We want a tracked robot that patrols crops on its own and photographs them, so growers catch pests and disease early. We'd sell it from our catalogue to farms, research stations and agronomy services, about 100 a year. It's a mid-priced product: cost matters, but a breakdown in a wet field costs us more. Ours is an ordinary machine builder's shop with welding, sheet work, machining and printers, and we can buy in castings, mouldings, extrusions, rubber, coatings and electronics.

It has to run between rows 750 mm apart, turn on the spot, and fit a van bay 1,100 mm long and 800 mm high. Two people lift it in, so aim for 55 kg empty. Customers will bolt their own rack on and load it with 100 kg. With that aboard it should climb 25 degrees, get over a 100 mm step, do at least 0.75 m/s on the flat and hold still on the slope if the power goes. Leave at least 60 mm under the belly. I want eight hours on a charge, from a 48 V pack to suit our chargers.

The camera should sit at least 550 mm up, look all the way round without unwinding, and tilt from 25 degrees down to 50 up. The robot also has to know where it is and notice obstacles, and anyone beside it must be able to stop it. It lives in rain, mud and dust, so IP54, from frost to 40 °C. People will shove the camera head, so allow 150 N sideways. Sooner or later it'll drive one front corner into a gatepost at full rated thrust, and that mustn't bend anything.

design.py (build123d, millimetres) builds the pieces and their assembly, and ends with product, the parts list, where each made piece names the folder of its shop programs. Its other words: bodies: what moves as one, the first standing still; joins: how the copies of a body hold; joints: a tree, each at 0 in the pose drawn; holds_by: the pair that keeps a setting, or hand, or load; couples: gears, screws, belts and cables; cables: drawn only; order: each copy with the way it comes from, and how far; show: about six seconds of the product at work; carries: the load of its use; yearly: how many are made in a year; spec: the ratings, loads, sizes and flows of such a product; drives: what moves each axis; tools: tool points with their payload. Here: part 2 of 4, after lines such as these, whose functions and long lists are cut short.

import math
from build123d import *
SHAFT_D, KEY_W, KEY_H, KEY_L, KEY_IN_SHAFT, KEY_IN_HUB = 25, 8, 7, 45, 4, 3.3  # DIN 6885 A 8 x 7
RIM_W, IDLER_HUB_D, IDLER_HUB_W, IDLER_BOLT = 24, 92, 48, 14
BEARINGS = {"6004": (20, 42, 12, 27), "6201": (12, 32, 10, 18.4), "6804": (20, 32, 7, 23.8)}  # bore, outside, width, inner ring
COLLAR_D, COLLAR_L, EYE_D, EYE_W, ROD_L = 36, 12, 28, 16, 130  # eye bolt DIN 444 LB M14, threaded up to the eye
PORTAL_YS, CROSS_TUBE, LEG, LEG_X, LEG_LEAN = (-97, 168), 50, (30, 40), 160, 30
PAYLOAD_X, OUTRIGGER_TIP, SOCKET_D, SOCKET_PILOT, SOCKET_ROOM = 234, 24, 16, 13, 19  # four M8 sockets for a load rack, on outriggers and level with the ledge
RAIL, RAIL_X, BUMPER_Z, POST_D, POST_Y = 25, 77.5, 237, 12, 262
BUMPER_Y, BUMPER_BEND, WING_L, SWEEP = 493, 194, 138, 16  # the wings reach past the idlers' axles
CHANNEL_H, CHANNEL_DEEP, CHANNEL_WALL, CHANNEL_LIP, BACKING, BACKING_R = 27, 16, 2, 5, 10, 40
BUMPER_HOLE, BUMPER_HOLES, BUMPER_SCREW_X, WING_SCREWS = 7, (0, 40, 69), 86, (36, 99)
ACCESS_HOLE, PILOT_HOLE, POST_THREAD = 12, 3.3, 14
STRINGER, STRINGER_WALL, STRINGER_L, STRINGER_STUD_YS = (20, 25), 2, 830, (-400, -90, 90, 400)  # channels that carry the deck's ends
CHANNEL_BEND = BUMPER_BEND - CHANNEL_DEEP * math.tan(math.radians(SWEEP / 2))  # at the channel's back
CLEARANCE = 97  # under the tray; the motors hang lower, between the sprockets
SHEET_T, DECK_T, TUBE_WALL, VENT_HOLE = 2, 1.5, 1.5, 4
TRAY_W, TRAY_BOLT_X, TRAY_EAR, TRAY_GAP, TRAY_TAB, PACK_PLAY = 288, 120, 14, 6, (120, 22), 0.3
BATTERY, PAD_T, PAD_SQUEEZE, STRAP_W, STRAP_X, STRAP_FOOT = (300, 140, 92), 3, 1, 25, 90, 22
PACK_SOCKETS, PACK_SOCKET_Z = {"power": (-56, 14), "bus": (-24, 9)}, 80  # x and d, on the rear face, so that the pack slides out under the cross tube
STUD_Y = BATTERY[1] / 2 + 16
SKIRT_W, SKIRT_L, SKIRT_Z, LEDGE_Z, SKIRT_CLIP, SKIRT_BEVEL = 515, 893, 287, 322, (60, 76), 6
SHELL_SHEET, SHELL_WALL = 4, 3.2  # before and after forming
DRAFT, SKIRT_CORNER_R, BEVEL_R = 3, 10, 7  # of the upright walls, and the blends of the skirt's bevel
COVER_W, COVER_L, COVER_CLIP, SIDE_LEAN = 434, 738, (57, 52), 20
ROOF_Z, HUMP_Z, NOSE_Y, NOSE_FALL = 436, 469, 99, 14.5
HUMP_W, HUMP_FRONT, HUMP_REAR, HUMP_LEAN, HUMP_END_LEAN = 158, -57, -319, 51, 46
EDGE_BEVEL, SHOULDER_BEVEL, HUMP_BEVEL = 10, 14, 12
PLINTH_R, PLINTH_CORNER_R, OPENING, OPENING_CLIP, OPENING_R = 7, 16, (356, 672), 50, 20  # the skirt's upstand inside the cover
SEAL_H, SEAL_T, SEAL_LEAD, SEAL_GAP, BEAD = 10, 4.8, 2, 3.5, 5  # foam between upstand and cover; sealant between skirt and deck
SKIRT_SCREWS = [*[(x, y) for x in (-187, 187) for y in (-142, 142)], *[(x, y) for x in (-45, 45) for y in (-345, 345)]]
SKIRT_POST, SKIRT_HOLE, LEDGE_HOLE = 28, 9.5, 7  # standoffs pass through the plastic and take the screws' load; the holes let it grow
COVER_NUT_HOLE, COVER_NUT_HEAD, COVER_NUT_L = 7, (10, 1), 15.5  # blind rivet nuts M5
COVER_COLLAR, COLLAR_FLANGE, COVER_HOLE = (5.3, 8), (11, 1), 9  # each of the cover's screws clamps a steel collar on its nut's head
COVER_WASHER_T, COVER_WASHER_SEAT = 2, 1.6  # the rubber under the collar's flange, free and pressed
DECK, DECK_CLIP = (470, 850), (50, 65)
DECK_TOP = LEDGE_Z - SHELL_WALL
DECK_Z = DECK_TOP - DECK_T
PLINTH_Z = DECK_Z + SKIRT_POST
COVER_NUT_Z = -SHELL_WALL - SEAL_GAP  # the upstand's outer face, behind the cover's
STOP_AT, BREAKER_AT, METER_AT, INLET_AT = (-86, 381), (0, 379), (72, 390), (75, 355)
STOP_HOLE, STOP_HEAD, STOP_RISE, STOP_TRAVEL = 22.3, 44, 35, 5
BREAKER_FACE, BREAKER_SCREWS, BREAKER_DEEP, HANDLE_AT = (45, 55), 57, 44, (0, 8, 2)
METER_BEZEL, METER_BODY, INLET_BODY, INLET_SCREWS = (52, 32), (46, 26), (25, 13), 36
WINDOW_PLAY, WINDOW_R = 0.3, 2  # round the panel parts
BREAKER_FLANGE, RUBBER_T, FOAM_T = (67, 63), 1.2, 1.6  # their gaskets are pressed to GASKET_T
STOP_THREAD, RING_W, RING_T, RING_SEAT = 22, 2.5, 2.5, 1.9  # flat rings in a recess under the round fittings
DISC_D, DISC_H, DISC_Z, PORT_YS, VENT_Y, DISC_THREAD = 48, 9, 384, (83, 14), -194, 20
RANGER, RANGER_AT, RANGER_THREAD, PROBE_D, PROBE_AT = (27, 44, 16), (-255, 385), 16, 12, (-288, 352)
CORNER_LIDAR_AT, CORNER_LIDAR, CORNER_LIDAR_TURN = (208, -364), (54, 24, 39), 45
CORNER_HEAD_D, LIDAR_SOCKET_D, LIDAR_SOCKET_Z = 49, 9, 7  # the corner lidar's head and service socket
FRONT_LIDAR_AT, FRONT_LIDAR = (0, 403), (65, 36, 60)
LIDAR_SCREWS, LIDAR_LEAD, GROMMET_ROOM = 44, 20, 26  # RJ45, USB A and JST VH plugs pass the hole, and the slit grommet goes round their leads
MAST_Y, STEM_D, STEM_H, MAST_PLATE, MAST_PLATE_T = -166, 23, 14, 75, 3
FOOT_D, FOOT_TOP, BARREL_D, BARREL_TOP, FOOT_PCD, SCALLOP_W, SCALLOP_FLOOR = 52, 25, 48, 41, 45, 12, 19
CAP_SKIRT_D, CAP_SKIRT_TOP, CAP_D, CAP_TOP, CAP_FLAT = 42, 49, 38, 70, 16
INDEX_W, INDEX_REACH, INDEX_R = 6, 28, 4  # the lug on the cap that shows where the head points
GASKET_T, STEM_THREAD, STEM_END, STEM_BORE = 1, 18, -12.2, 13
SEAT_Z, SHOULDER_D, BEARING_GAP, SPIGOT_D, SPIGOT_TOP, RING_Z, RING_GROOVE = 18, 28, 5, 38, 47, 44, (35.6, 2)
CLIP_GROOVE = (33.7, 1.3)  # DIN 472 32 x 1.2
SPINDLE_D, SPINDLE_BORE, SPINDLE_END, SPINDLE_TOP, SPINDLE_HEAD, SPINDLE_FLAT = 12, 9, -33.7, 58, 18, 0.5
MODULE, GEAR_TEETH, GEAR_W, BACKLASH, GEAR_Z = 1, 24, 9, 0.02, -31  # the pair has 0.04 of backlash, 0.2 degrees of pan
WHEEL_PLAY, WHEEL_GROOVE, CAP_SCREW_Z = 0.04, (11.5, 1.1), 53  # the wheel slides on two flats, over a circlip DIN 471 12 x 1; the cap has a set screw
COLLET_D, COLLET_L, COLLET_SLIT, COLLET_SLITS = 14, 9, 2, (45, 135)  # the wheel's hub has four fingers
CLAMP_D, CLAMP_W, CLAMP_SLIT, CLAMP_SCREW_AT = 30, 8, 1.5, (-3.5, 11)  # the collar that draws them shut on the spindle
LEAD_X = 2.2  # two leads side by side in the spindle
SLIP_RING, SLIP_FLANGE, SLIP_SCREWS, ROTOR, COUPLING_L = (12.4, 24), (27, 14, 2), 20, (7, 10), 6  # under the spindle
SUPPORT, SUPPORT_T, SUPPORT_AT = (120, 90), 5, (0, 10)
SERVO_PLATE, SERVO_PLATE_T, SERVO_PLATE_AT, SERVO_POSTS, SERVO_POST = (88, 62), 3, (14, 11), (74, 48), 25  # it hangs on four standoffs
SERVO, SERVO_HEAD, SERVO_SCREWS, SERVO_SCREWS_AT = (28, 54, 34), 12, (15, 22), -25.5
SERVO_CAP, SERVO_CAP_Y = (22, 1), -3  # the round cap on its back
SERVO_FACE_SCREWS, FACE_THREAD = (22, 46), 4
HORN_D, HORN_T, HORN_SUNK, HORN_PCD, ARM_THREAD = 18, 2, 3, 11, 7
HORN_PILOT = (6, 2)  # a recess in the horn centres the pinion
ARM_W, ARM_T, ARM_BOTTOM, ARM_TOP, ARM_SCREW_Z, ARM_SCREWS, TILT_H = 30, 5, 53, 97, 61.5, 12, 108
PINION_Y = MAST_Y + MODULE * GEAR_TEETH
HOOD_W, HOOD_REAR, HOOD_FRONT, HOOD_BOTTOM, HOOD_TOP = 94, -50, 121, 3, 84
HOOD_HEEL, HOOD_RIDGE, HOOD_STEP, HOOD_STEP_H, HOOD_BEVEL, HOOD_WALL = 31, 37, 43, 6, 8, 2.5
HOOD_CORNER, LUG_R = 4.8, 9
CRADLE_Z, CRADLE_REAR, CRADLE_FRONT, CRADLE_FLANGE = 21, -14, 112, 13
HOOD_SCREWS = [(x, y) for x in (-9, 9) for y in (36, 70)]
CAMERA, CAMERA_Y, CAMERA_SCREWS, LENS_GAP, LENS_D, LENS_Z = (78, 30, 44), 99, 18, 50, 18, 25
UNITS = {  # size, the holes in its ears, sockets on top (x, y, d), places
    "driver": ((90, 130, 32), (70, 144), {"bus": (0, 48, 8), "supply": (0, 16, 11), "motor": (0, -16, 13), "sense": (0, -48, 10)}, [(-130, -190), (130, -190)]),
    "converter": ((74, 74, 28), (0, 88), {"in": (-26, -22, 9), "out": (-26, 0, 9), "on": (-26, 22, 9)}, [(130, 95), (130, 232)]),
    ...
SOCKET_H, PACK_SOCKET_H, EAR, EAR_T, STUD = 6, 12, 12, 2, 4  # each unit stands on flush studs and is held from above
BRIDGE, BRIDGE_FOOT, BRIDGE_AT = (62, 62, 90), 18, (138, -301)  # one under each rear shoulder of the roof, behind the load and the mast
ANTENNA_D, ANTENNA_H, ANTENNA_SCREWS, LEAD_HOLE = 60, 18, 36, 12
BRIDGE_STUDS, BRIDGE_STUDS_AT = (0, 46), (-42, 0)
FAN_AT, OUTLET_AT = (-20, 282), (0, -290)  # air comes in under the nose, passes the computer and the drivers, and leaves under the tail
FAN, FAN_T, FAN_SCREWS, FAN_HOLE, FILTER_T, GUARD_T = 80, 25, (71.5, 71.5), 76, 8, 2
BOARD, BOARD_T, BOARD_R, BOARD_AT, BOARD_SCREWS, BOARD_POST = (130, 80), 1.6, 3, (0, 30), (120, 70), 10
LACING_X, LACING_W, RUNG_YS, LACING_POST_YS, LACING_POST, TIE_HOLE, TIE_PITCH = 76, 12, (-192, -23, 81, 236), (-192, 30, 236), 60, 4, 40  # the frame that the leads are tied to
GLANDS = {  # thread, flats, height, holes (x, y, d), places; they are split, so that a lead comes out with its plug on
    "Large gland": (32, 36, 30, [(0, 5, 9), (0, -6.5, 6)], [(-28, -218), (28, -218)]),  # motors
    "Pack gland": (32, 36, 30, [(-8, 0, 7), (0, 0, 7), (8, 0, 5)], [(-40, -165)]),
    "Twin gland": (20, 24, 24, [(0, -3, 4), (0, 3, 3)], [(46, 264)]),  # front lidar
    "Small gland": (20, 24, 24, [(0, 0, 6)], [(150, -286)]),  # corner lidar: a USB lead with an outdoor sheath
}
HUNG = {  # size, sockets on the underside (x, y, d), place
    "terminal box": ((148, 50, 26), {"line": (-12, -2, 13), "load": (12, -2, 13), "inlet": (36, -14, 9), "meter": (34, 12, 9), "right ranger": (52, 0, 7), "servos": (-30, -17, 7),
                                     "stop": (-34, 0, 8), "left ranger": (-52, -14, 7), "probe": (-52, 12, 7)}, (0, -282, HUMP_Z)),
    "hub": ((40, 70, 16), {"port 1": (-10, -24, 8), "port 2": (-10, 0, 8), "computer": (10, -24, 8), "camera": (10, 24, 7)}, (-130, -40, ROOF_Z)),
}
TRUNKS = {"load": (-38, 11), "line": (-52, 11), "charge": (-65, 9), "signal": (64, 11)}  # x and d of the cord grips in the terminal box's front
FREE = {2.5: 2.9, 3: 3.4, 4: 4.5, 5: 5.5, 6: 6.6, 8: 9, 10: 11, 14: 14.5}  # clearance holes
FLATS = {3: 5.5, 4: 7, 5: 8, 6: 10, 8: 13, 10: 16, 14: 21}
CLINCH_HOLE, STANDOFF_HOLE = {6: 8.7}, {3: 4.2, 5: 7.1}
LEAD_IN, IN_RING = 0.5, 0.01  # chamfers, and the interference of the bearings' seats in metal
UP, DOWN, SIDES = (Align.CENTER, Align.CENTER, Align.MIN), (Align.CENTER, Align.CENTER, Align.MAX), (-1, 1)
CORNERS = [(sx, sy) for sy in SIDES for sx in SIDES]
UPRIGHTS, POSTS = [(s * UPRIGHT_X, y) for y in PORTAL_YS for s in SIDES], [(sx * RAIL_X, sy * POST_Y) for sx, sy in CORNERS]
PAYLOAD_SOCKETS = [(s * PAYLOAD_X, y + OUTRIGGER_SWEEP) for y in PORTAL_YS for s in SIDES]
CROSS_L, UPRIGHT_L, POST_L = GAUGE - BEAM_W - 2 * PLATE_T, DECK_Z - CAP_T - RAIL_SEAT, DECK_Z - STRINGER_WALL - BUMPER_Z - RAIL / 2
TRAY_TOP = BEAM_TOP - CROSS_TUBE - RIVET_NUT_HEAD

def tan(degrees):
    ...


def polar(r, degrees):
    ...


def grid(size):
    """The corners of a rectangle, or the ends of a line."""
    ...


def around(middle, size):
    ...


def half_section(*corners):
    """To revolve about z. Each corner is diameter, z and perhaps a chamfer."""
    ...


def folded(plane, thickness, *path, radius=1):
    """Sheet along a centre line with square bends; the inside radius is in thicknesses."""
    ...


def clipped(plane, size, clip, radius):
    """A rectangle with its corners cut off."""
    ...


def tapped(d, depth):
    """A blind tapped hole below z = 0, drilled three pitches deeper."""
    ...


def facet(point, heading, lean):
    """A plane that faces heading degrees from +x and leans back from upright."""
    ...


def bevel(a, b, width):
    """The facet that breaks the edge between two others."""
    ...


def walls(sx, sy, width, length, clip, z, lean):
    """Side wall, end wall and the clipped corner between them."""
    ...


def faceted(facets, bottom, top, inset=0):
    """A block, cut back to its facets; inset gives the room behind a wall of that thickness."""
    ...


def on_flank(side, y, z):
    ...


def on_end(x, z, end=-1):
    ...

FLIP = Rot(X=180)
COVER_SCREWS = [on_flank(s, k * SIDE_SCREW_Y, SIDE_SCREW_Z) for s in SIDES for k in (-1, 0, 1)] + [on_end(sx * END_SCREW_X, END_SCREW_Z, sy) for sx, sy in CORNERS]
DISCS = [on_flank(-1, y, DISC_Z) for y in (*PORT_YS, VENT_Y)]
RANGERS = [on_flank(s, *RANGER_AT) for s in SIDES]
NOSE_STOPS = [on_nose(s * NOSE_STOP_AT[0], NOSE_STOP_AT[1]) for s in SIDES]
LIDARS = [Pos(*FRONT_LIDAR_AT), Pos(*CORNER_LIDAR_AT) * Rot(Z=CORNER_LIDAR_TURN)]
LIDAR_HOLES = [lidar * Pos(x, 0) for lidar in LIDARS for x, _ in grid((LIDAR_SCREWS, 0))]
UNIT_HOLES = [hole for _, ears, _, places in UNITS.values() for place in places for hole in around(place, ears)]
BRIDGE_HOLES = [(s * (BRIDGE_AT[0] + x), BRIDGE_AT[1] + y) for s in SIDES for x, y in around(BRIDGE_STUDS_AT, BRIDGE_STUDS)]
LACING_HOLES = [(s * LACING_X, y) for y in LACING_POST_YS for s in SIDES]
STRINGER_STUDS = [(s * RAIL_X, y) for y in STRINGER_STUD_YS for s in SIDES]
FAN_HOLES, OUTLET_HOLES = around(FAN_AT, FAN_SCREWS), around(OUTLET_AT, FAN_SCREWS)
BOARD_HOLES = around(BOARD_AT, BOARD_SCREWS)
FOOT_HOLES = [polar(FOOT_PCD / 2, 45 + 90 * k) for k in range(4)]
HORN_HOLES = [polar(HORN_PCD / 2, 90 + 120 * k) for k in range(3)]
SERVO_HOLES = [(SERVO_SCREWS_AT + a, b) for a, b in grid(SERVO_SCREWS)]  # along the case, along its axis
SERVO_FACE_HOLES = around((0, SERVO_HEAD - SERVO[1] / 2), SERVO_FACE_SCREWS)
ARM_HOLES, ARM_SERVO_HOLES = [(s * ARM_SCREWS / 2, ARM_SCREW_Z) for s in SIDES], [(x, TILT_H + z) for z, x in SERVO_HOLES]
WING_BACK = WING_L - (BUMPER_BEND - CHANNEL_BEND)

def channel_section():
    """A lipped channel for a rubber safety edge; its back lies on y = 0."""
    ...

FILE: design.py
def channel(start, end, mitred, holes):
    with BuildPart() as length:
        with BuildSketch(Plane.YZ.offset(start - CHANNEL_DEEP)):
            Polygon(*channel_section(), align=None)
        extrude(amount=end - start + 2 * CHANNEL_DEEP, dir=(1, 0, 0))
        split(bisect_by=Plane((start, 0, 0), z_dir=(-1, tan(SWEEP / 2), 0)), keep=Keep.BOTTOM)
        split(bisect_by=Plane((end, 0, 0), z_dir=(1, tan(SWEEP / 2) * mitred, 0)), keep=Keep.BOTTOM)
        for x, d in holes:
            with Locations((x, 0)):
                Cylinder(d / 2, 3 * CHANNEL_WALL, rotation=(90, 0, 0), mode=Mode.SUBTRACT)
    return length.part


CHANNEL_HOLES = sorted({(s * x, BUMPER_HOLE) for s in SIDES for x in BUMPER_HOLES} | {(s * BUMPER_SCREW_X, FREE[4]) for s in SIDES})
WING_HOLES = [(x, FREE[4]) for x in WING_SCREWS]


def make_bumper_channel():
    return channel(-CHANNEL_BEND, CHANNEL_BEND, True, CHANNEL_HOLES)


def make_bumper_wing():
    return channel(0, WING_BACK, False, WING_HOLES)


def make_deck_post():
    with BuildPart() as post:
        Cylinder(POST_D / 2, POST_L, align=UP)
        chamfer(post.edges().filter_by(GeomType.CIRCLE), LEAD_IN)
        with Locations(Pos(Z=POST_L), FLIP):
            add(tapped(6, POST_THREAD), mode=Mode.SUBTRACT)
    return post.part


def stringer_section():
    """Across and up; its back lies on z = 0."""
    w, h, wall = STRINGER[0] / 2, -STRINGER[1], STRINGER_WALL
    half = [(w - wall, -wall), (w - wall, h), (w, h), (w, 0)]
    return half + [(-x, z) for x, z in half[::-1]]


STRINGER_HOLES = [(s * POST_Y, FREE[6]) for s in SIDES] + [(y, FREE[4]) for y in STRINGER_STUD_YS]


def make_stringer():
    with BuildPart() as stringer:
        with BuildSketch(Plane.XZ):
            Polygon(*stringer_section(), align=None)
        extrude(amount=STRINGER_L / 2, both=True)
        for y, d in STRINGER_HOLES:
            with Locations((0, y)):
                Hole(d / 2)
    return stringer.part


def make_battery_tray():
    half, tab = (PORTAL_YS[1] - PORTAL_YS[0]) / 2, (BATTERY[0] + SHEET_T) / 2 + PACK_PLAY
    step, floor, ear = half - CROSS_TUBE / 2 - TRAY_GAP, SHEET_T / 2, TRAY_TOP - CLEARANCE - SHEET_T / 2
    with BuildPart() as tray:
        extrude(folded(Plane.YZ, SHEET_T, (-half - TRAY_EAR, ear), (-step, ear), (-step, floor), (step, floor), (step, ear), (half + TRAY_EAR, ear)), TRAY_W / 2, both=True)
        extrude(folded(Plane.XZ, SHEET_T, (-tab, TRAY_TAB[1]), (-tab, floor), (tab, floor), (tab, TRAY_TAB[1])), TRAY_TAB[0] / 2, both=True)
        with GridLocations(2 * TRAY_BOLT_X, 2 * half, 2, 2):
            Hole(FREE[6] / 2)
        with GridLocations(2 * STRAP_X, 2 * STUD_Y, 2, 2):
            Hole(5 / 2)
    return tray.part


def hat(span, height, foot, width):
    """A strip bent over something; span and height are inside."""
    leg, top = (span + SHEET_T) / 2, height + SHEET_T / 2
    with BuildPart() as strip:
        extrude(folded(Plane.XZ, SHEET_T, (-leg - foot, SHEET_T / 2), (-leg, SHEET_T / 2), (-leg, top), (leg, top), (leg, SHEET_T / 2), (leg + foot, SHEET_T / 2)), width / 2, both=True)
    return strip.part


def make_battery_strap():
    with BuildPart() as strap:
        add(hat(BATTERY[1] + 2 * PACK_PLAY, BATTERY[2] + PAD_T - PAD_SQUEEZE, STRAP_FOOT, STRAP_W))
        with GridLocations(2 * STUD_Y, 0, 2, 1):
            Hole(FREE[5] / 2)
    return strap.part


def make_battery_pad():
    with BuildPart() as pad:
        with BuildSketch():
            RectangleRounded(BATTERY[0] - 10, BATTERY[1] - 10, 8)
        extrude(amount=PAD_T)
    return pad.part


def make_battery():
    with BuildPart() as pack:
        Box(*BATTERY, align=UP)
        fillet(pack.edges().filter_by(Axis.X), 4)
        for x, d in PACK_SOCKETS.values():
            with Locations(Pos(x, -BATTERY[1] / 2, PACK_SOCKET_Z) * Rot(X=90)):
                Cylinder(d / 2 + 1, PACK_SOCKET_H, align=UP)
    return pack.part


# ---------------------------------------------------------------- deck, skirt and cover

def make_deck():
    holes = [(FREE[6], UPRIGHTS + POSTS), (FREE[4], LIDAR_HOLES + FAN_HOLES + OUTLET_HOLES), (STUD, UNIT_HOLES + BRIDGE_HOLES + LACING_HOLES + STRINGER_STUDS), (STANDOFF_HOLE[5], SKIRT_SCREWS),
             (STANDOFF_HOLE[3], BOARD_HOLES), *[(d + 0.2, places) for d, *_, places in GLANDS.values()], (LIDAR_LEAD, LIDARS), (FAN_HOLE, [FAN_AT, OUTLET_AT]), (SOCKET_ROOM, PAYLOAD_SOCKETS)]
    with BuildPart() as deck:
        extrude(clipped(Plane.XY, DECK, DECK_CLIP, 10), DECK_T)
        for d, places in holes:
            with Locations(*places):
                Hole(d / 2)
    return deck.part


def make_lacing_frame():
    """A ladder over the deck; every unit lifts out between its rails and rungs"""
    length, middle = RUNG_YS[-1] - RUNG_YS[0], (RUNG_YS[0] + RUNG_YS[-1]) / 2
    with BuildPart() as frame:
        with BuildSketch():
            with Locations((0, middle)):
                RectangleRounded(2 * LACING_X + LACING_W, length + LACING_W, LACING_W / 2)
                with GridLocations(2 * LACING_X, TIE_PITCH, 2, length // TIE_PITCH):
                    Circle(TIE_HOLE / 2, mode=Mode.SUBTRACT)
            for rear, front in zip(RUNG_YS, RUNG_YS[1:]):
                with Locations((0, (rear + front) / 2)):
                    RectangleRounded(2 * LACING_X - LACING_W, front - rear - LACING_W, 3, mode=Mode.SUBTRACT)
            with Locations(*LACING_HOLES):
                Circle(FREE[4] / 2, mode=Mode.SUBTRACT)
        extrude(amount=SHEET_T)
    return frame.part


def cover_walls(sx, sy):
    side, end, corner = walls(sx, sy, COVER_W, COVER_L, COVER_CLIP, LEDGE_Z, SIDE_LEAN)
    return [side, end, corner, bevel(side, corner, EDGE_BEVEL), bevel(corner, end, EDGE_BEVEL)]


def cover_body(inset, bottom):
    roof, nose = Plane.XY.offset(ROOF_Z), facet((0, NOSE_Y, ROOF_Z), 90, 90 - NOSE_FALL)
    tail, brow = facet((0, HUMP_REAR, HUMP_Z), -90, HUMP_END_LEAN), facet((0, HUMP_FRONT, HUMP_Z), 90, HUMP_END_LEAN)
    lower, hump = [nose, tail], [tail, brow]
    for sx, sy in CORNERS:
        side, end, corner, *edges = cover_walls(sx, sy)
        cheek = facet((sx * HUMP_W / 2, 0, HUMP_Z), 90 - 90 * sx, HUMP_LEAN)
        lower += [side, end, corner, *edges]
        if sy > 0:
            lower += [bevel(wall, nose, SHOULDER_BEVEL) for wall in (side, end, corner)]
            hump += [cheek, bevel(cheek, brow, EDGE_BEVEL)]
        else:
            lower += [bevel(wall, roof, SHOULDER_BEVEL) for wall in (side, corner)]
            hump += [lower[-1], bevel(cheek, tail, HUMP_BEVEL)]  # the corner's bevel runs on up the hump
    with BuildPart() as body:
        add(faceted(lower, bottom, ROOF_Z, inset))
        add(faceted(hump, ROOF_Z - inset, HUMP_Z, inset))
    return body.part


def rounded_block(facets, bottom, top, inset, corner_r, edge_r=0, edge_bevel=0):
    with BuildPart() as block:
        add(faceted(facets, bottom, top, inset))
        fillet(block.edges().group_by(lambda edge: edge.bounding_box().size.Z > 1)[-1], corner_r - inset)
        if edge_bevel:
            chamfer(block.edges().group_by(Axis.Z)[-1], edge_bevel)
        if edge_r:
            fillet([edge for edge in block.edges() if edge.bounding_box().size.Z < 1 < edge.center().Z - bottom], edge_r - inset)
    return block.part


def plinth_walls():
    return [wall.offset(-SHELL_WALL - SEAL_GAP) for corner in CORNERS for wall in cover_walls(*corner)[:3]]


def skirt_body(inset, bottom):
    rim = [wall for corner in CORNERS for wall in walls(*corner, SKIRT_W, SKIRT_L, SKIRT_CLIP, SKIRT_Z, DRAFT)]
    with BuildPart() as body:
        add(rounded_block(rim, bottom, LEDGE_Z, inset, SKIRT_CORNER_R, BEVEL_R, SKIRT_BEVEL - inset * (2 - math.sqrt(2))))
        add(rounded_block(plinth_walls(), LEDGE_Z - inset, PLINTH_Z, inset, PLINTH_CORNER_R, PLINTH_R))
    return body.part


def make_skirt():
    with BuildPart() as skirt:
        add(skirt_body(0, SKIRT_Z))
        add(skirt_body(SHELL_WALL, SKIRT_Z - 1), mode=Mode.SUBTRACT)
        extrude(clipped(Plane.XY.offset(LEDGE_Z), OPENING, (OPENING_CLIP, OPENING_CLIP), OPENING_R), PLINTH_Z - LEDGE_Z + 1, mode=Mode.SUBTRACT)
        for d, places in ((SKIRT_HOLE, SKIRT_SCREWS), (LEDGE_HOLE, LIDAR_HOLES), (GROMMET_ROOM, LIDARS), (SOCKET_ROOM, PAYLOAD_SOCKETS)):
            with Locations(*places):
                Hole(d / 2)
        with Locations(*COVER_SCREWS):
            Cylinder(COVER_NUT_HOLE / 2, 4 * SHELL_WALL, align=DOWN, mode=Mode.SUBTRACT)
    return skirt.part


def make_cover_seal():
    """A bevelled foam strip round the foot of the upstand, unbroken below the nuts, as thick as it is before the cover presses it"""
    with BuildPart() as seal:
        add(rounded_block(plinth_walls(), LEDGE_Z, PLINTH_Z, -SEAL_T, PLINTH_CORNER_R))
        split(bisect_by=Plane.XY.offset(LEDGE_Z + SEAL_H), keep=Keep.BOTTOM)
        chamfer(seal.edges().group_by(Axis.Z)[-1], SEAL_LEAD)
        add(rounded_block(plinth_walls(), LEDGE_Z - 1, PLINTH_Z, 0, PLINTH_CORNER_R), mode=Mode.SUBTRACT)
        with Locations(*COVER_SCREWS):  # notches for the nuts' heads
            Cylinder(COVER_NUT_HEAD[0] / 2, 4 * SHELL_WALL, align=DOWN, mode=Mode.SUBTRACT)
    return seal.part


def make_deck_seal():
    """A bead of sealant, gunned from above onto the bare deck; the foot of the skirt's upstand is bedded in it while it is wet"""
    with BuildPart() as bead:
        add(rounded_block(plinth_walls(), DECK_TOP, DECK_TOP + BEAD + SHELL_WALL, SHELL_WALL, PLINTH_CORNER_R))
        add(rounded_block(plinth_walls(), DECK_Z, PLINTH_Z, SHELL_WALL + BEAD, PLINTH_CORNER_R), mode=Mode.SUBTRACT)
    return bead.part


PANEL_WINDOWS = [(at, (w + 2 * WINDOW_PLAY, h + 2 * WINDOW_PLAY)) for at, (w, h) in ((BREAKER_AT, BREAKER_FACE), (METER_AT, METER_BODY), (INLET_AT, INLET_BODY))]
BREAKER_HOLES = [on_end(*BREAKER_AT) * Pos(s * BREAKER_SCREWS / 2, 0) for s in SIDES]
INLET_HOLES = [on_end(*INLET_AT) * Pos(s * INLET_SCREWS / 2, 0) for s in SIDES]
COVER_HOLES = [(COVER_HOLE, COVER_SCREWS), (FREE[3], BREAKER_HOLES + INLET_HOLES), (STOP_HOLE, [on_end(*STOP_AT), *NOSE_STOPS]), (DISC_THREAD + 0.5, DISCS), (RANGER_THREAD + 0.5, RANGERS),
               (PROBE_D, [on_flank(-1, *PROBE_AT)]), (STEM_THREAD + 0.2, [Pos(0, MAST_Y, HUMP_Z)])]


def make_cover():
    with BuildPart() as cover:
        add(cover_body(0, LEDGE_Z))
        add(cover_body(SHELL_WALL, LEDGE_Z - 1), mode=Mode.SUBTRACT)
        for at, size in PANEL_WINDOWS:
            with BuildSketch(Plane(on_end(*at))):
                RectangleRounded(*size, WINDOW_R)
            extrude(amount=2 * SHELL_WALL, both=True, mode=Mode.SUBTRACT)
        for d, places in COVER_HOLES:
            with Locations(*places):
                Cylinder(d / 2, 3 * SHELL_WALL, mode=Mode.SUBTRACT)
    return cover.part


def make_cover_collar():
    """It takes the screw's load past the plastic, whose outer face is z = 0"""
    (bore, body), (flange, thickness), foot = COVER_COLLAR, COLLAR_FLANGE, COVER_NUT_Z + COVER_NUT_HEAD[1]
    top = COVER_WASHER_SEAT + thickness
    with BuildPart() as collar:
        revolve(half_section((bore, foot), (body, foot, 0.3), (body, COVER_WASHER_SEAT), (flange, COVER_WASHER_SEAT), (flange, top), (bore, top)), Axis.Z)
    return collar.part


def make_antenna_bridge():
    """The antenna's ground plate, close under the plastic roof; its foot stands beside a stringer"""
    length, width, height = BRIDGE
    leg, top = (SHEET_T - length) / 2, height - SHEET_T / 2
    with BuildPart() as bridge:
        extrude(folded(Plane.XZ, SHEET_T, (leg - BRIDGE_FOOT, SHEET_T / 2), (leg, SHEET_T / 2), (leg, top), (length / 2, top)), width / 2, both=True)
        fillet(bridge.edges().filter_by(Axis.Z).group_by(Axis.X)[-1], ANTENNA_D / 2)
        with Locations(*around(BRIDGE_STUDS_AT, BRIDGE_STUDS), *grid((ANTENNA_SCREWS, 0))):
            Hole(FREE[4] / 2)
        Hole(LEAD_HOLE / 2)
    return bridge.part


# ---------------------------------------------------------------- gimbal: z = 0 is the top of the hump

UPPER_SEAT = SEAT_Z + BEARINGS["6804"][2] + BEARING_GAP
CLIP_Z = UPPER_SEAT + BEARINGS["6804"][2]
THREAD_RELIEF = (STEM_THREAD - 1.6, 2)
SCALLOP_IN = FOOT_PCD / 2 - 3  # just clear of a screw's head

def make_pan_housing():
    """The bearings slide into an H7 bore, and lie with their spacer between its shoulder and a circlip."""
    bore, (groove, groove_w), (clip, clip_w), (neck, neck_w) = BEARINGS["6804"][1] + IN_RING, RING_GROOVE, CLIP_GROOVE, THREAD_RELIEF
    with BuildPart() as housing:
        revolve(half_section((STEM_BORE, STEM_END), (STEM_THREAD, STEM_END, 0.8), (STEM_THREAD, GASKET_T - neck_w), (neck, GASKET_T - neck_w), (neck, GASKET_T), (STEM_D, GASKET_T), (STEM_D, STEM_H),
                             (FOOT_D, STEM_H, LEAD_IN), (FOOT_D, FOOT_TOP, 1), (BARREL_D, FOOT_TOP), (BARREL_D, BARREL_TOP, LEAD_IN), (SPIGOT_D, BARREL_TOP),
                             (SPIGOT_D, RING_Z - groove_w / 2), (groove, RING_Z - groove_w / 2), (groove, RING_Z + groove_w / 2), (SPIGOT_D, RING_Z + groove_w / 2), (SPIGOT_D, SPIGOT_TOP, LEAD_IN),
                             (bore, SPIGOT_TOP, LEAD_IN), (bore, CLIP_Z + clip_w), (clip, CLIP_Z + clip_w), (clip, CLIP_Z), (bore, CLIP_Z), (bore, SEAT_Z), (SHOULDER_D, SEAT_Z), (SHOULDER_D, SEAT_Z - 1), (STEM_BORE, SEAT_Z - 1)), Axis.Z)
        with BuildSketch(Plane.XY.offset(SCALLOP_FLOOR)):
            with PolarLocations(SCALLOP_IN + SCALLOP_W, 4, start_angle=45):
                SlotCenterToCenter(SCALLOP_W, SCALLOP_W)
        extrude(amount=SPIGOT_TOP, mode=Mode.SUBTRACT)
        with Locations(*FOOT_HOLES):
            Hole(FREE[3] / 2)
    return housing.part


def make_mast_plate():
    with BuildPart() as plate:
        with BuildSketch():
            RectangleRounded(MAST_PLATE, MAST_PLATE, 1)
            Circle(STEM_D / 2 + 0.15, mode=Mode.SUBTRACT)
        extrude(amount=MAST_PLATE_T)
        with Locations(*FOOT_HOLES):
            Hole(3 / 2)
    return plate.part


FLAT_W = 6
WHEEL_FLATS = SPINDLE_D - 2 * SPINDLE_FLAT


def make_pan_spacer():
    """Between the outer rings"""
    return washer(SHOULDER_D, BEARINGS["6804"][1] - 0.2, BEARING_GAP)


def make_pan_spindle():
    bore, _, width, _ = BEARINGS["6804"]
    seat, tail, head, collar, (groove, groove_w) = bore + IN_RING, SPINDLE_D - 0.03, SPINDLE_HEAD - 0.03, bore + 3, WHEEL_GROOVE
    with BuildPart() as spindle:
        revolve(half_section((SPINDLE_BORE, SPINDLE_END), (tail, SPINDLE_END, LEAD_IN), (tail, GEAR_Z - groove_w), (groove, GEAR_Z - groove_w), (groove, GEAR_Z), (tail, GEAR_Z), (tail, SEAT_Z),
                             (seat, SEAT_Z, LEAD_IN), (seat, SEAT_Z + width), (collar, SEAT_Z + width), (collar, UPPER_SEAT), (seat, UPPER_SEAT),
                             (seat, CLIP_Z + 1, LEAD_IN), (head, CLIP_Z + 1), (head, SPINDLE_TOP, LEAD_IN), (SPINDLE_BORE, SPINDLE_TOP)), Axis.Z)
        with BuildSketch(Plane.XY.offset(SPINDLE_END)):  # two flats drive the wheel
            with GridLocations(WHEEL_FLATS - WHEEL_PLAY + 2, 0, 2, 1):
                Rectangle(2, SPINDLE_D)
        extrude(amount=GEAR_Z + GEAR_W - SPINDLE_END, mode=Mode.SUBTRACT)
        with Locations((SPINDLE_HEAD / 2 - SPINDLE_FLAT, 0, CAP_SCREW_Z)):  # for the cap's set screw
            Box(2, SPINDLE_HEAD, FLAT_W, align=(Align.MIN, Align.CENTER, Align.CENTER), mode=Mode.SUBTRACT)
    return spindle.part


CAP_RIM = BARREL_TOP + 0.5


def cap_blank(skirt):
    ceiling = SPIGOT_TOP + 0.5
    return ring((SPIGOT_D + 0.2, CAP_RIM, LEAD_IN), (skirt, CAP_RIM), (skirt, CAP_SKIRT_TOP), (CAP_D, CAP_SKIRT_TOP), (CAP_D, CAP_TOP, 1), (SPINDLE_BORE, CAP_TOP, 1),
                (SPINDLE_BORE, SPINDLE_TOP), (SPINDLE_HEAD, SPINDLE_TOP), (SPINDLE_HEAD, ceiling, LEAD_IN), (SPIGOT_D + 0.2, ceiling))


def make_pan_cap():
    blank = cap_blank(2 * INDEX_REACH)
    with BuildPart() as cap:
        add(blank)
        with BuildSketch(Plane.XY.offset(CAP_RIM)) as outline:  # the skirt and its lug
            Circle(CAP_SKIRT_D / 2)
            Rectangle(2 * INDEX_REACH, INDEX_W, align=(Align.MAX, Align.CENTER))
            fillet(outline.vertices().group_by(Axis.X)[1], INDEX_R)
        extrude(amount=CAP_TOP, mode=Mode.INTERSECT)
        with Locations((0, -CAP_FLAT, ARM_BOTTOM)):  # the arm sits on this flat and its step
            Box(CAP_D, CAP_D, CAP_D, align=(Align.CENTER, Align.MAX, Align.MIN), mode=Mode.SUBTRACT)
        with Locations(*[Pos(x, -CAP_FLAT, z) * Rot(X=90) for x, z in ARM_HOLES]):
            add(tapped(3, ARM_THREAD), mode=Mode.SUBTRACT)
        with Locations(Pos(Z=CAP_SCREW_Z) * Rot(Y=90)):
            Cylinder(4 / 2, CAP_D, align=UP, mode=Mode.SUBTRACT)
    return cap.part


def gear_outline():
    """Involute teeth of 20 degrees, one of them on +x."""
    pitch = MODULE * GEAR_TEETH / 2
    base, tip, root = polar(pitch, 20)[0], pitch + MODULE, pitch - 1.25 * MODULE
    involute = lambda r: math.tan(a := math.acos(min(base / r, 1))) - a
    half = lambda r: math.degrees((math.pi * MODULE / 2 - BACKLASH) / (2 * pitch) + involute(pitch) - involute(r))
    radii = [base + (tip - base) * k / 4 for k in range(5)]
    with BuildSketch() as outline:
        with BuildLine():
            for at in (360 * k / GEAR_TEETH for k in range(GEAR_TEETH)):
                for s in SIDES:
                    Line(polar(root, at + s * half(base)), polar(base, at + s * half(base)))
                    Spline(*[polar(r, at + s * half(r)) for r in radii])
                ThreePointArc(*[polar(tip, at + s * half(tip)) for s in (-1, 0, 1)])
                ThreePointArc(*[polar(root, at + a) for a in (half(base), 180 / GEAR_TEETH, 360 / GEAR_TEETH - half(base))])
        make_face()
    return outline.sketch


def wheel_bore():
    with BuildSketch() as bore:
        Circle(SPINDLE_D / 2)
        Rectangle(WHEEL_FLATS, SPINDLE_D + 1, mode=Mode.INTERSECT)
    return bore.sketch


def make_pan_wheel():
    """Its clamped hub leaves it no play on the spindle; the flats take an overload"""
    top = GEAR_W + COLLET_L
    with BuildPart() as gear:
        extrude(gear_outline(), GEAR_W)
        extrude(wheel_bore(), GEAR_W, mode=Mode.SUBTRACT)
        revolve(half_section((SPINDLE_D, GEAR_W), (COLLET_D, GEAR_W), (COLLET_D, top), (SPINDLE_D, top)), Axis.Z)
        with BuildSketch(Plane.XY.offset(top)):
            for angle in COLLET_SLITS:
                Rectangle(2 * COLLET_D, COLLET_SLIT, rotation=angle)
        extrude(amount=-CLAMP_W, mode=Mode.SUBTRACT)
    return gear.part


SERVO_PLATE_Z = -SHELL_WALL - SUPPORT_T - SERVO_POST - SERVO_PLATE_T  # its underside
PINION_HUB = GEAR_Z - SERVO_PLATE_Z - HORN_T
PINION_TURN = 180 / GEAR_TEETH  # a gap faces the wheel's tooth
SUPPORT_HOLES, SLIP_HOLES = around(SERVO_PLATE_AT, SERVO_POSTS), grid((SLIP_SCREWS, 0))
PAN_SERVO_HOLES = [(-y, PINION_Y - MAST_Y + x) for x, y in SERVO_FACE_HOLES]


def make_pan_pinion():
    pilot, tip = HORN_PILOT[0] - 0.01, 0.3 - PINION_HUB - HORN_PILOT[1]
    with BuildPart() as gear:
        extrude(gear_outline(), GEAR_W)
        revolve(half_section((0, 0), (HORN_D, 0), (HORN_D, -PINION_HUB), (pilot, -PINION_HUB), (pilot, tip, 0.3), (0, tip)), Axis.Z)
        with Locations(*HORN_HOLES):
            Hole(FREE[2.5] / 2)
    return gear.part


def make_mast_support():
    """Bonded under the roof. The stem screws into it until its gasket is pressed, and the nut locks it"""
    with BuildPart() as support:
        with BuildSketch():
            with Locations(SUPPORT_AT):
                RectangleRounded(*SUPPORT, 6)
        extrude(amount=SUPPORT_T)
        Hole(STEM_THREAD / 2)
        with Locations(*SUPPORT_HOLES):
            Hole(STUD / 2)
    return support.part


def make_servo_plate():
    """Servo, pinion and slip ring go on it at the bench; the play of its four screws sets the gears' mesh"""
    with BuildPart() as plate:
        with BuildSketch():
            with Locations(SERVO_PLATE_AT):
                RectangleRounded(*SERVO_PLATE, 6)
        extrude(amount=SERVO_PLATE_T)
        for d, places in ((FREE[4], SUPPORT_HOLES), (FREE[2.5], PAN_SERVO_HOLES), (3, SLIP_HOLES), (SPINDLE_D + 1, [(0, 0)]), (HORN_D + 2, [(0, PINION_Y - MAST_Y)])):
            with Locations(*places):
                Hole(d / 2)
    return plate.part


def make_slip_ring_body():
    with BuildPart() as body:
        with BuildSketch():
            SlotOverall(*SLIP_FLANGE[:2])
            with Locations(*SLIP_HOLES):
                Circle(FREE[3] / 2, mode=Mode.SUBTRACT)
        extrude(amount=-SLIP_FLANGE[2])
        Cylinder(SLIP_RING[0] / 2, SLIP_RING[1], align=DOWN)
        Cylinder(ROTOR[0] / 2 + 0.05, SLIP_RING[1] - 3, align=DOWN, mode=Mode.SUBTRACT)
    return body.part


def make_slip_ring_rotor():
    return ring((0, 4 - SLIP_RING[1]), (ROTOR[0], 4 - SLIP_RING[1]), (*ROTOR, LEAD_IN), (0, ROTOR[1]))


def make_servo_case():
    with BuildPart() as case:
        with Locations((0, SERVO_HEAD - SERVO[1] / 2)):
            Box(*SERVO)
        fillet(case.edges().filter_by(Axis.Z), 4)
        with Locations(Pos(-SERVO[0] / 2, SERVO_CAP_Y) * Rot(Y=-90)):
            Cylinder(SERVO_CAP[0] / 2, 2 * SERVO_CAP[1])
        Hole(3.05)
        with Locations(*[(0, 0, s * SERVO[2] / 2) for s in SIDES]):
            Cylinder(HORN_D / 2 + 0.1, 2 * HORN_SUNK, mode=Mode.SUBTRACT)
        with Locations(*[Pos(SERVO[0] / 2, y, z) * Rot(Y=90) for y, z in SERVO_HOLES]):
            Cylinder(3 / 2, 6, align=DOWN, mode=Mode.SUBTRACT)
        with Locations(*[(x, y, SERVO[2] / 2) for x, y in SERVO_FACE_HOLES]):
            Cylinder(2.5 / 2, FACE_THREAD, align=DOWN, mode=Mode.SUBTRACT)
        with Locations(*[(0, -30, s * SERVO[2] / 2) for s in SIDES]):
            Box(10, 14, 4, mode=Mode.SUBTRACT)  # bus sockets
    return case.part


def make_servo_output():
    """The horn, and the idler disc on the opposite bearing."""
    inside, outside = SERVO[2] / 2 - HORN_SUNK + 0.1, SERVO[2] / 2 + HORN_T
    with BuildPart() as output:
        revolve(half_section((0, -outside), (HORN_D, -outside), (HORN_D, -inside), (6, -inside), (6, inside), (HORN_D, inside), (HORN_D, outside), (0, outside)), Axis.Z)
        with Locations((0, 0, outside)):
            Cylinder(HORN_PILOT[0] / 2, HORN_PILOT[1], align=DOWN, mode=Mode.SUBTRACT)
        with Locations(*HORN_HOLES):
            Hole(2.5 / 2)
    return output.part


def make_tilt_arm():
    with BuildPart() as arm:
        with BuildSketch() as outline:
            with Locations((0, ARM_BOTTOM)):
                Rectangle(ARM_W, ARM_TOP - ARM_BOTTOM, align=(Align.CENTER, Align.MIN))
            fillet(outline.vertices().group_by(Axis.Y)[0], 9)
            fillet(outline.vertices().group_by(Axis.Y)[-1], 4)
        extrude(amount=ARM_T)
        with Locations(*ARM_HOLES, *ARM_SERVO_HOLES):
            Hole(FREE[3] / 2)
    return arm.part


def make_cradle():
    """About the tilt axis."""
    cheek, top, hem = SERVO[2] / 2 + HORN_T + SHEET_T / 2, CRADLE_Z + SHEET_T / 2, CRADLE_Z + SHEET_T - CRADLE_FLANGE
    with BuildPart() as cradle:
        extrude(folded(Plane.XZ.offset(-CRADLE_FRONT), SHEET_T, (-cheek, -LUG_R - 1), (-cheek, top), (cheek, top), (cheek, -LUG_R - 1)), CRADLE_FRONT - CRADLE_REAR, dir=(0, -1, 0))
        with BuildSketch(Plane.YZ):
            with BuildLine():
                Polyline(polar(LUG_R, -45), (2.5 * LUG_R, hem), (CRADLE_FRONT, hem), (CRADLE_FRONT, 2 * top), (CRADLE_REAR, 2 * top), (CRADLE_REAR, hem), polar(LUG_R, 200))
                ThreePointArc(polar(LUG_R, 200), (0, -LUG_R), polar(LUG_R, -45))
            make_face()
            with Locations(*HORN_HOLES):
                Circle(FREE[2.5] / 2, mode=Mode.SUBTRACT)
        extrude(amount=2 * cheek, both=True, mode=Mode.INTERSECT)
        with Locations(*HOOD_SCREWS, *[(s * CAMERA_SCREWS / 2, CAMERA_Y) for s in SIDES]):
            Hole(FREE[3] / 2)
    return cradle.part


def hood_body(inset, bottom):
    roof, rear, front = Plane.XY.offset(HOOD_TOP), facet((0, HOOD_REAR, 0), -90, 0), facet((0, HOOD_FRONT, 0), 90, 0)
    slope = Plane((0, HOOD_REAR, HOOD_HEEL), z_dir=(0, HOOD_HEEL - HOOD_TOP, HOOD_RIDGE - HOOD_REAR))
    facets = [rear, front, slope, bevel(rear, slope, HOOD_BEVEL), bevel(front, roof, HOOD_BEVEL / 2)]
    for side in (facet((s * HOOD_W / 2, 0, 0), 90 - 90 * s, 0) for s in SIDES):
        facets += [side, *(bevel(side, other, HOOD_BEVEL) for other in (roof, slope, rear))]
        heel, out = Vector(side.origin.X, HOOD_REAR, HOOD_HEEL), (side.z_dir + rear.z_dir + slope.z_dir).normalized()
        facets += [Plane(heel - out * HOOD_CORNER, z_dir=out)]  # the small facet where three bevels meet
    return faceted(facets, bottom, HOOD_TOP, inset)


def make_hood():
    seat = CRADLE_Z + SHEET_T
    with BuildPart() as hood:
        with BuildSketch(Plane.XY.offset(seat)):  # bosses on two cross ribs
            for x, y in HOOD_SCREWS:
                with Locations((x, y)):
                    Circle(4.5)
                    Rectangle(HOOD_W / 2, 2, align=(Align.MIN if x > 0 else Align.MAX, Align.CENTER))
        extrude(amount=HOOD_TOP)
        add(hood_body(HOOD_WALL / 2, HOOD_BOTTOM), mode=Mode.INTERSECT)
        add(hood_body(0, HOOD_BOTTOM) - hood_body(HOOD_WALL, HOOD_BOTTOM - 1))
        with BuildSketch(Plane.YZ):  # the lower edge steps up toward the front
            Polygon((HOOD_STEP - HOOD_STEP_H, HOOD_BOTTOM), (HOOD_FRONT + 1, HOOD_BOTTOM), (HOOD_FRONT + 1, HOOD_BOTTOM + HOOD_STEP_H), (HOOD_STEP, HOOD_BOTTOM + HOOD_STEP_H), align=None)
        extrude(amount=HOOD_W, both=True, mode=Mode.SUBTRACT)
        with BuildSketch(Plane.XZ.offset(-HOOD_FRONT)):  # window for both lenses
            with Locations((0, seat + LENS_Z)):
                SlotCenterToCenter(LENS_GAP, LENS_D + 10)
        extrude(amount=HOOD_WALL + 1, mode=Mode.SUBTRACT)
        with Locations(*[(x, y, seat) for x, y in HOOD_SCREWS]):
            Cylinder(4 / 2, 8, align=UP, mode=Mode.SUBTRACT)  # for heat-set inserts
    return hood.part


def make_camera():
    with BuildPart() as camera:
        Box(*CAMERA, align=UP)
        fillet(camera.edges().filter_by(Axis.Y), 5)
        with Locations(*[Pos(s * LENS_GAP / 2, CAMERA[1] / 2, LENS_Z) * Rot(X=-90) for s in SIDES]):
            Cylinder(LENS_D / 2 + 2, 4, align=UP)
            with Locations((0, 0, 2)):
                Cylinder(LENS_D / 2, 2, align=UP, mode=Mode.SUBTRACT)
        with GridLocations(CAMERA_SCREWS, 0, 2, 1):
            Cylinder(3 / 2, 8, align=UP, mode=Mode.SUBTRACT)
    return camera.part


def make_lens():
    with BuildPart() as lens:
        Cylinder(LENS_D / 2, 1.5, align=UP)
    return lens.part


# ---------------------------------------------------------------- bought fittings: z = 0 is the outer face of the wall

CLAMPED = SHELL_WALL + GASKET_T


def panel_gasket(outline, window, screws, thickness):
    """As thick as it is before it is pressed on the wall"""
    with BuildPart() as gasket:
        with BuildSketch():
            add(outline)
            RectangleRounded(*window, WINDOW_R, mode=Mode.SUBTRACT)
            if screws:
                with GridLocations(screws, 0, 2, 1):
                    Circle(3 / 2, mode=Mode.SUBTRACT)
        extrude(amount=thickness)
    return gasket.part


def make_breaker_gasket():
    return panel_gasket(Rectangle(*BREAKER_FLANGE), BREAKER_FACE, BREAKER_SCREWS, RUBBER_T)


def make_meter_gasket():
    return panel_gasket(Rectangle(*METER_BEZEL), METER_BODY, 0, FOAM_T)


def make_inlet_gasket():
    return panel_gasket(inlet_flange(), INLET_BODY, INLET_SCREWS, RUBBER_T)


def flat_ring(stem, thickness=RING_T):
    return washer(stem, stem + 2 * RING_W, thickness)


def make_stop_body():
    with BuildPart() as body:
        revolve(half_section((0, -13), (STOP_THREAD, -13), (STOP_THREAD, 0), (29, 0), (29, 3), (18.2, 3), (18.2, -8), (0, -8)), Axis.Z)
        add(flat_ring(STOP_THREAD, RING_SEAT), mode=Mode.SUBTRACT)
    return body.part


def make_stop_head():
    with BuildPart() as head:
        revolve(half_section((0, STOP_TRAVEL - 8), (18, STOP_TRAVEL - 8), (18, 3 + STOP_TRAVEL), (28, 3 + STOP_TRAVEL), (32, STOP_RISE - 12), (STOP_HEAD, STOP_RISE - 6), (STOP_HEAD, STOP_RISE, 1.5), (0, STOP_RISE)), Axis.Z)
    return head.part


def make_stop_contacts():
    with BuildPart() as contacts:
        with Locations((0, 0, -13)):
            Box(29, 29, 6, align=DOWN)
            with GridLocations(10, 0, 2, 1):
                Box(9.7, 38, 34, align=DOWN)
    return contacts.part


def make_breaker():
    with BuildPart() as breaker:
        with Locations((0, 0, -CLAMPED)):
            Box(*BREAKER_FLANGE, 9, align=DOWN)
            Box(*BREAKER_FACE, BREAKER_DEEP - GASKET_T, align=DOWN)
        with BuildSketch(Plane.XY.offset(-CLAMPED)):
            RectangleRounded(*BREAKER_FACE, WINDOW_R)
        extrude(amount=CLAMPED + 4)
        with Locations(HANDLE_AT):
            Cylinder(6.1, BREAKER_FACE[0] - 4.8, rotation=(0, 90, 0), mode=Mode.SUBTRACT)
        with Locations(*[(s * BREAKER_SCREWS / 2, 0, -CLAMPED) for s in SIDES]):
            Cylinder(3 / 2, 7, align=DOWN, mode=Mode.SUBTRACT)
    return breaker.part


def make_breaker_handle():
    """About its pivot, thrown up to on."""
    with BuildPart() as handle:
        with BuildSketch(Plane.YZ):
            Circle(6)
            SlotCenterPoint(polar(9, 40), polar(15, 40), 7)
        extrude(amount=BREAKER_FACE[0] / 2 - 2.5, both=True)
    return handle.part


def make_meter():
    with BuildPart() as meter:
        Box(*METER_BEZEL, 2.5, align=UP)
        with BuildSketch():
            RectangleRounded(*METER_BODY, WINDOW_R)
        extrude(amount=-20)
        with Locations((0, 0, 1)):
            Box(METER_BEZEL[0] - 9, METER_BEZEL[1] - 9, 2, align=UP, mode=Mode.SUBTRACT)
        chamfer(meter.faces().sort_by(Axis.Z)[-1].inner_wires()[0].edges(), 1.2)  # the bezel slopes down to the glass
        with GridLocations(METER_BODY[0] - 4, 0, 2, 1):  # a springy clip at each end
            Box(2, METER_BODY[1], 17, align=DOWN, mode=Mode.SUBTRACT)
        for s in SIDES:
            with BuildSketch(Plane.XZ):
                Polygon((s * METER_BODY[0] / 2, -CLAMPED), (s * (METER_BODY[0] / 2 + 1), -CLAMPED), (s * METER_BODY[0] / 2, -12), align=None)
            extrude(amount=4, both=True)
    return meter.part


def make_meter_glass():
    with BuildPart() as glass:
        Box(METER_BEZEL[0] - 9, METER_BEZEL[1] - 9, 1, align=UP)
    return glass.part


def inlet_flange():
    with BuildSketch() as flange:
        add(clipped(Plane.XY, (38, 23), (6, 6), 1))
        SlotCenterToCenter(INLET_SCREWS, 11)
    return flange.sketch


def make_charge_inlet():
    with BuildPart() as inlet:
        extrude(inlet_flange(), 3)
        with BuildSketch():
            RectangleRounded(*INLET_BODY, WINDOW_R)
        extrude(amount=-18)
        with BuildSketch(Plane.XY.offset(3)):  # two sleeves with round bores in a well
            RectangleRounded(INLET_BODY[0] - 2, INLET_BODY[1] - 2, 3)
            with GridLocations(11, 0, 2, 1):
                RectangleRounded(9, 8, 2, mode=Mode.SUBTRACT)
                Circle(2.25)
        extrude(amount=-10, mode=Mode.SUBTRACT)
        with GridLocations(INLET_SCREWS, 0, 2, 1):
            Hole(FREE[3] / 2)
    return inlet.part


def disc_fitting():
    with BuildPart() as fitting:
        Cylinder(DISC_D / 2, DISC_H, align=UP)
        fillet(fitting.edges().group_by(Axis.Z)[-1], 3.5)
        Cylinder(DISC_THREAD / 2, 14, align=DOWN)
        add(flat_ring(DISC_THREAD, RING_SEAT), mode=Mode.SUBTRACT)
    return fitting.part


def make_data_port():
    with BuildPart() as port:
        add(disc_fitting())
        with Locations((0, 0, -14)):
            Box(13, 6, 8, align=UP, mode=Mode.SUBTRACT)
    return port.part


def make_vent():
    with BuildPart() as vent:
        add(disc_fitting())
        with Locations((0, 0, 5.5)):
            Cylinder(7.5, 20, align=DOWN, mode=Mode.SUBTRACT)
            Box(15, DISC_D, 3, align=(Align.CENTER, Align.MAX, Align.MAX), mode=Mode.SUBTRACT)  # it opens downward
    return vent.part


def make_ranger():
    with BuildPart() as ranger:
        Box(*RANGER, align=UP)
        with Locations(*[(0, s * RANGER[1] / 4, RANGER[2]) for s in SIDES]):  # sender and receiver
            Cylinder(8, 1, mode=Mode.SUBTRACT)
        Cylinder(RANGER_THREAD / 2, 12, align=DOWN)
        add(flat_ring(RANGER_THREAD, RING_SEAT), mode=Mode.SUBTRACT)
    return ranger.part


def make_humidity_probe():
    with BuildPart() as probe:
        revolve(half_section((0, -1.5), (PROBE_D - 0.2, -1.5), (PROBE_D - 0.2, -SHELL_WALL), (PROBE_D + 5, -SHELL_WALL), (PROBE_D + 5, -6), (8, -6), (8, -8), (0, -8)), Axis.Z)
    return probe.part


def lidar(size, radius, head_d, dome):
    side, base, top = size
    with BuildPart() as scanner:
        with BuildSketch():
            RectangleRounded(side, side, radius)
        extrude(amount=base)
        Cylinder(head_d / 2, top, align=UP)
        fillet(scanner.edges().group_by(Axis.Z)[-1], dome)
        with GridLocations(LIDAR_SCREWS, 0, 2, 1):
            Cylinder(4 / 2, 9, align=UP, mode=Mode.SUBTRACT)
    return scanner.part


def make_corner_lidar():
    case = lidar(CORNER_LIDAR, 22, CORNER_HEAD_D, 2)
    with BuildPart() as scanner:
        add(case)
        with Locations(Rot(Z=180 - CORNER_LIDAR_TURN) * Pos(CORNER_LIDAR[0] / 2, 0, LIDAR_SOCKET_Z) * Plane.YZ.location):
            Cylinder(LIDAR_SOCKET_D / 2, 8, mode=Mode.SUBTRACT)
    return scanner.part


def make_front_lidar():
    return lidar(FRONT_LIDAR, 8, 50, 20)


def cased(size, sockets, fins=()):
    """A case with keyed sockets and rows of cooling fins (x, y, count, length) on top."""
    with BuildPart() as case:
        with BuildSketch():
            RectangleRounded(*size[:2], 4)
        extrude(amount=size[2])
        for x, y, count, length in fins:
            with Locations((x, y, size[2])):
                with GridLocations(7, 0, count, 1):
                    Box(4, length, 8, align=DOWN, mode=Mode.SUBTRACT)
        for x, y, d in sockets.values():
            with Locations((x, y, size[2])):
                Cylinder(d / 2 + 1, SOCKET_H, align=UP)
    return case.part


def unit(name, *fins):
    size, ears, sockets, _ = UNITS[name]
    body = cased(size, sockets, fins)
    with BuildPart() as case:
        with BuildSketch():
            RectangleRounded(ears[0] + EAR, ears[1] + EAR, 4)
            with Locations(*grid(ears)):
                Circle(FREE[STUD] / 2, mode=Mode.SUBTRACT)
        extrude(amount=EAR_T)
        add(body)
    return case.part


def make_motor_driver():
    return unit("driver", (-26, 0, 5, 116), (26, 0, 5, 116))


def make_converter():
    return unit("converter", (8, 0, 7, 58))


def make_computer():
    return unit("computer", (0, 10, 17, 74))


def make_terminal_box():
    size, sockets, _ = HUNG["terminal box"]
    body = cased(size, sockets)
    with BuildPart() as box:
        add(body)
        for x, d in TRUNKS.values():
            with Locations(Pos(x, -size[1] / 2, size[2] / 2) * Rot(X=90)):
                Cylinder(d / 2, SOCKET_H, align=UP)
    return box.part


def make_antenna():
    with BuildPart() as antenna:
        Cylinder(ANTENNA_D / 2, ANTENNA_H, align=UP)
        fillet(antenna.edges().group_by(Axis.Z)[-1], 10)
        Cylinder(4, 8, align=DOWN)
        with GridLocations(ANTENNA_SCREWS, 0, 2, 1):
            Cylinder(4 / 2, 8, align=UP, mode=Mode.SUBTRACT)
    return antenna.part


def make_fan():
    with BuildPart() as fan:
        with BuildSketch():
            RectangleRounded(FAN, FAN, 4)
            Circle(FAN_HOLE / 2, mode=Mode.SUBTRACT)
            with Locations(*grid(FAN_SCREWS)):
                Circle(4.3 / 2, mode=Mode.SUBTRACT)
        extrude(amount=FAN_T)
        Cylinder(17.5, FAN_T, align=UP)
        with Locations((0, 0, FAN_T - 1.5)):
            Box(FAN - 2, 3, 3)
        with PolarLocations(26.5, 7):
            with Locations(Pos(Z=11) * Rot(X=50)):
                Box(20, 18, 1.2)
    return fan.part


def make_fan_guard():
    with BuildPart() as guard:
        with BuildSketch():
            RectangleRounded(FAN, FAN, 4)
            for r in range(FAN_HOLE // 2, 8, -7):
                Circle(r, mode=Mode.SUBTRACT)
                Circle(r - 5.5)
            with PolarLocations(0, 2, start_angle=45, angular_range=180):
                Rectangle(FAN, 2)
            with Locations(*grid(FAN_SCREWS)):
                Circle(FREE[4] / 2, mode=Mode.SUBTRACT)
        extrude(amount=GUARD_T)
    return guard.part


def make_fan_filter():
    with BuildPart() as guard:
        with BuildSketch():
            RectangleRounded(FAN + 4, FAN + 4, 5)
            with Locations(*grid(FAN_SCREWS)):
                Circle(FREE[4] / 2, mode=Mode.SUBTRACT)
        extrude(amount=-FILTER_T)
        with BuildSketch(Plane.XY.offset(-FILTER_T)):
            with GridLocations(0, 6.5, 1, 11):
                SlotOverall(60, 5)
        extrude(amount=3, mode=Mode.SUBTRACT)
    return guard.part


def make_controller_board():
    with BuildPart() as board:
        with BuildSketch():
            RectangleRounded(*BOARD, BOARD_R)
            with Locations(*grid(BOARD_SCREWS)):
                Circle(3.2 / 2, mode=Mode.SUBTRACT)
        extrude(amount=BOARD_T)
    return board.part


# ---------------------------------------------------------------- standard parts

def hexagon(flats, height):
    with BuildPart() as prism:
        with BuildSketch():
            RegularPolygon(flats / 2, 6, major_radius=False)
        extrude(amount=height)
        revolve(half_section((0, 0), (1.2 * flats, 0), (1.2 * flats, height - 0.06 * flats), (flats, height), (0, height)), Axis.Z, mode=Mode.INTERSECT)
    return prism.part


def hex_bolt(d, length):
    with BuildPart() as bolt:
        add(hexagon(FLATS[d], {6: 4, 8: 5.3, 10: 6.4, 14: 8.8}[d]))
        revolve(half_section((0, 0), (d, 0), (d, -length, 0.6), (0, -length)), Axis.Z)
    return bolt.part


def socket_screw(d, length, head, height, crown, key):
    with BuildPart() as screw:
        revolve(half_section((0, height), (crown, height), (head, height - min((head - crown) / 2, 0.8 * height)), (head, 0), (d, 0), (d, -length, 0.1 * d), (0, -length)), Axis.Z)
        with BuildSketch(Plane.XY.offset(height)):
            RegularPolygon(key / 2, 6, major_radius=False)
        extrude(amount=-0.55 * height, mode=Mode.SUBTRACT)
    return screw.part


def cap_screw(d, length):
    head, key = {3: (5.5, 2.5), 5: (8.5, 4), 6: (10, 5)}[d]
    return socket_screw(d, length, head, d, 0.9 * head, key)


def button_screw(d, length):
    head, key = {2.5: (4.7, 1.5), 3: (5.7, 2), 4: (7.6, 2.5), 5: (9.5, 3), 6: (10.5, 4)}[d]
    return socket_screw(d, length, head, 0.55 * d, 1.3 * key, key)


def stud(d, length):
    return ring((0, 0), (d, 0), (d, length, 0.12 * d), (0, length))


def standoff(length):
    with BuildPart() as post:
        Cylinder(0.59 * FLATS[4], length, align=UP)
        chamfer(post.edges().filter_by(GeomType.CIRCLE), 0.08 * FLATS[4])
        with BuildSketch():
            RegularPolygon(FLATS[4] / 2, 6, major_radius=False, rotation=30)
        extrude(amount=length, mode=Mode.INTERSECT)
        with Locations((0, 0, 0), (0, 0, length - 10)):
            Cylinder(4 / 2, 10, align=UP, mode=Mode.SUBTRACT)
    return post.part


def make_bumper_screw():
    with BuildPart() as screw:
        revolve(half_section((0, 3.1), (5.2, 3.1), (8, 1.8), (8, 0), (4.2, 0), (4.2, -6.1), (0.8, -9.5), (0, -9.5)), Axis.Z)
        with Locations((0, 0, 3.1)):
            with PolarLocations(0, 2, angular_range=180):
                Box(4, 1, 3, mode=Mode.SUBTRACT)
    return screw.part


def set_screw(length):
    with BuildPart() as screw:
        revolve(half_section((0, 0), (4, 0), (4, -length, 0.45), (0, -length)), Axis.Z)
        with BuildSketch():
            RegularPolygon(1, 6, major_radius=False)
        extrude(amount=-2, mode=Mode.SUBTRACT)
    return screw.part


def nut(d, flats, height, collar=0, flange=0):
    with BuildPart() as body:
        add(hexagon(flats, height))
        if collar:
            Cylinder(0.47 * flats, height + collar, align=UP)
        if flange:
            revolve(half_section((0, 0), (flange, 0), (flange, 2.1), (flats, 4), (0, 4)), Axis.Z)
        Hole(d / 2)
    return body.part


def ring(*corners):
    with BuildPart() as body:
        revolve(half_section(*corners), Axis.Z)
    return body.part


def washer(bore, outside, thickness):
    return ring((bore, 0), (outside, 0), (outside, thickness), (bore, thickness))


def bearing_rings(name):
    bore, outside, width, inner = BEARINGS[name]
    return washer(bore, inner, width), ring((inner + 0.2, 0.3), (outside - 5, 0.3), (outside - 5, 0), (outside, 0), (outside, width), (outside - 5, width), (outside - 5, width - 0.3), (inner + 0.2, width - 0.3))


def clinch_nut(d, body, height):
    return ring((d, -0.9), (CLINCH_HOLE[d], -0.9), (CLINCH_HOLE[d], 0), (body, 0), (body, height), (d, height))


def rivet_nut(d, hole, head, length):
    bore = 1.2 * d
    return ring((bore, head[1]), head, (head[0], 0), (hole, 0), (hole, -length, 0.4), (d, -length), (d, 6.5 - length), (bore, 6.5 - length))


def gland(name):
    d, flats, height, holes, _ = GLANDS[name]
    with BuildPart() as body:
        add(hexagon(flats, 5))
        revolve(half_section((0, -8), (d, -8), (d, 7), (flats, 7), (flats, height, 3), (0, height)), Axis.Z)
        for x, y, cable in holes:
            with Locations((x, y)):
                Hole(cable / 2)
    return body.part


def make_eye_bolt():
    with BuildPart() as bolt:
        Cylinder(EYE_D / 2, EYE_W)
        with Locations(Rot(X=90)):
            Cylinder(IDLER_BOLT / 2, ROD_L, align=UP)
        Hole(IDLER_BOLT / 2 + 0.1)
    return bolt.part


def make_key():
    with BuildPart() as key:
        with BuildSketch():
            SlotOverall(KEY_L, KEY_W)
        extrude(amount=KEY_H)
    return key.part


def make_circlip():
    with BuildPart() as clip:
        with BuildSketch():
            Circle(CLIP_GROOVE[0] / 2)
            with Locations((0, -0.6)):
                Circle(CLIP_GROOVE[0] / 2 - 2.6, mode=Mode.SUBTRACT)
            Rectangle(6.6, CLIP_GROOVE[0], align=(Align.CENTER, Align.MAX), mode=Mode.SUBTRACT)
        extrude(amount=1.2)
    return clip.part

def make_lead_grommet():
    with BuildPart() as grommet:
        revolve(half_section((0, SPINDLE_TOP - CAP_TOP), (SPINDLE_BORE + 0.8, SPINDLE_TOP - CAP_TOP, 0.8), (SPINDLE_BORE + 0.8, 0), (13, 0), (13, 1, 0.5), (0, 1)), Axis.Z)
        with GridLocations(2 * LEAD_X, 0, 2, 1):
            Hole(3 / 2)
    return grommet.part


def make_coupling_sleeve():
    """As thick as it is before the spindle and the slip ring's rotor press it"""
    return washer(ROTOR[0] - 0.1, SPINDLE_BORE + 0.2, COUPLING_L)
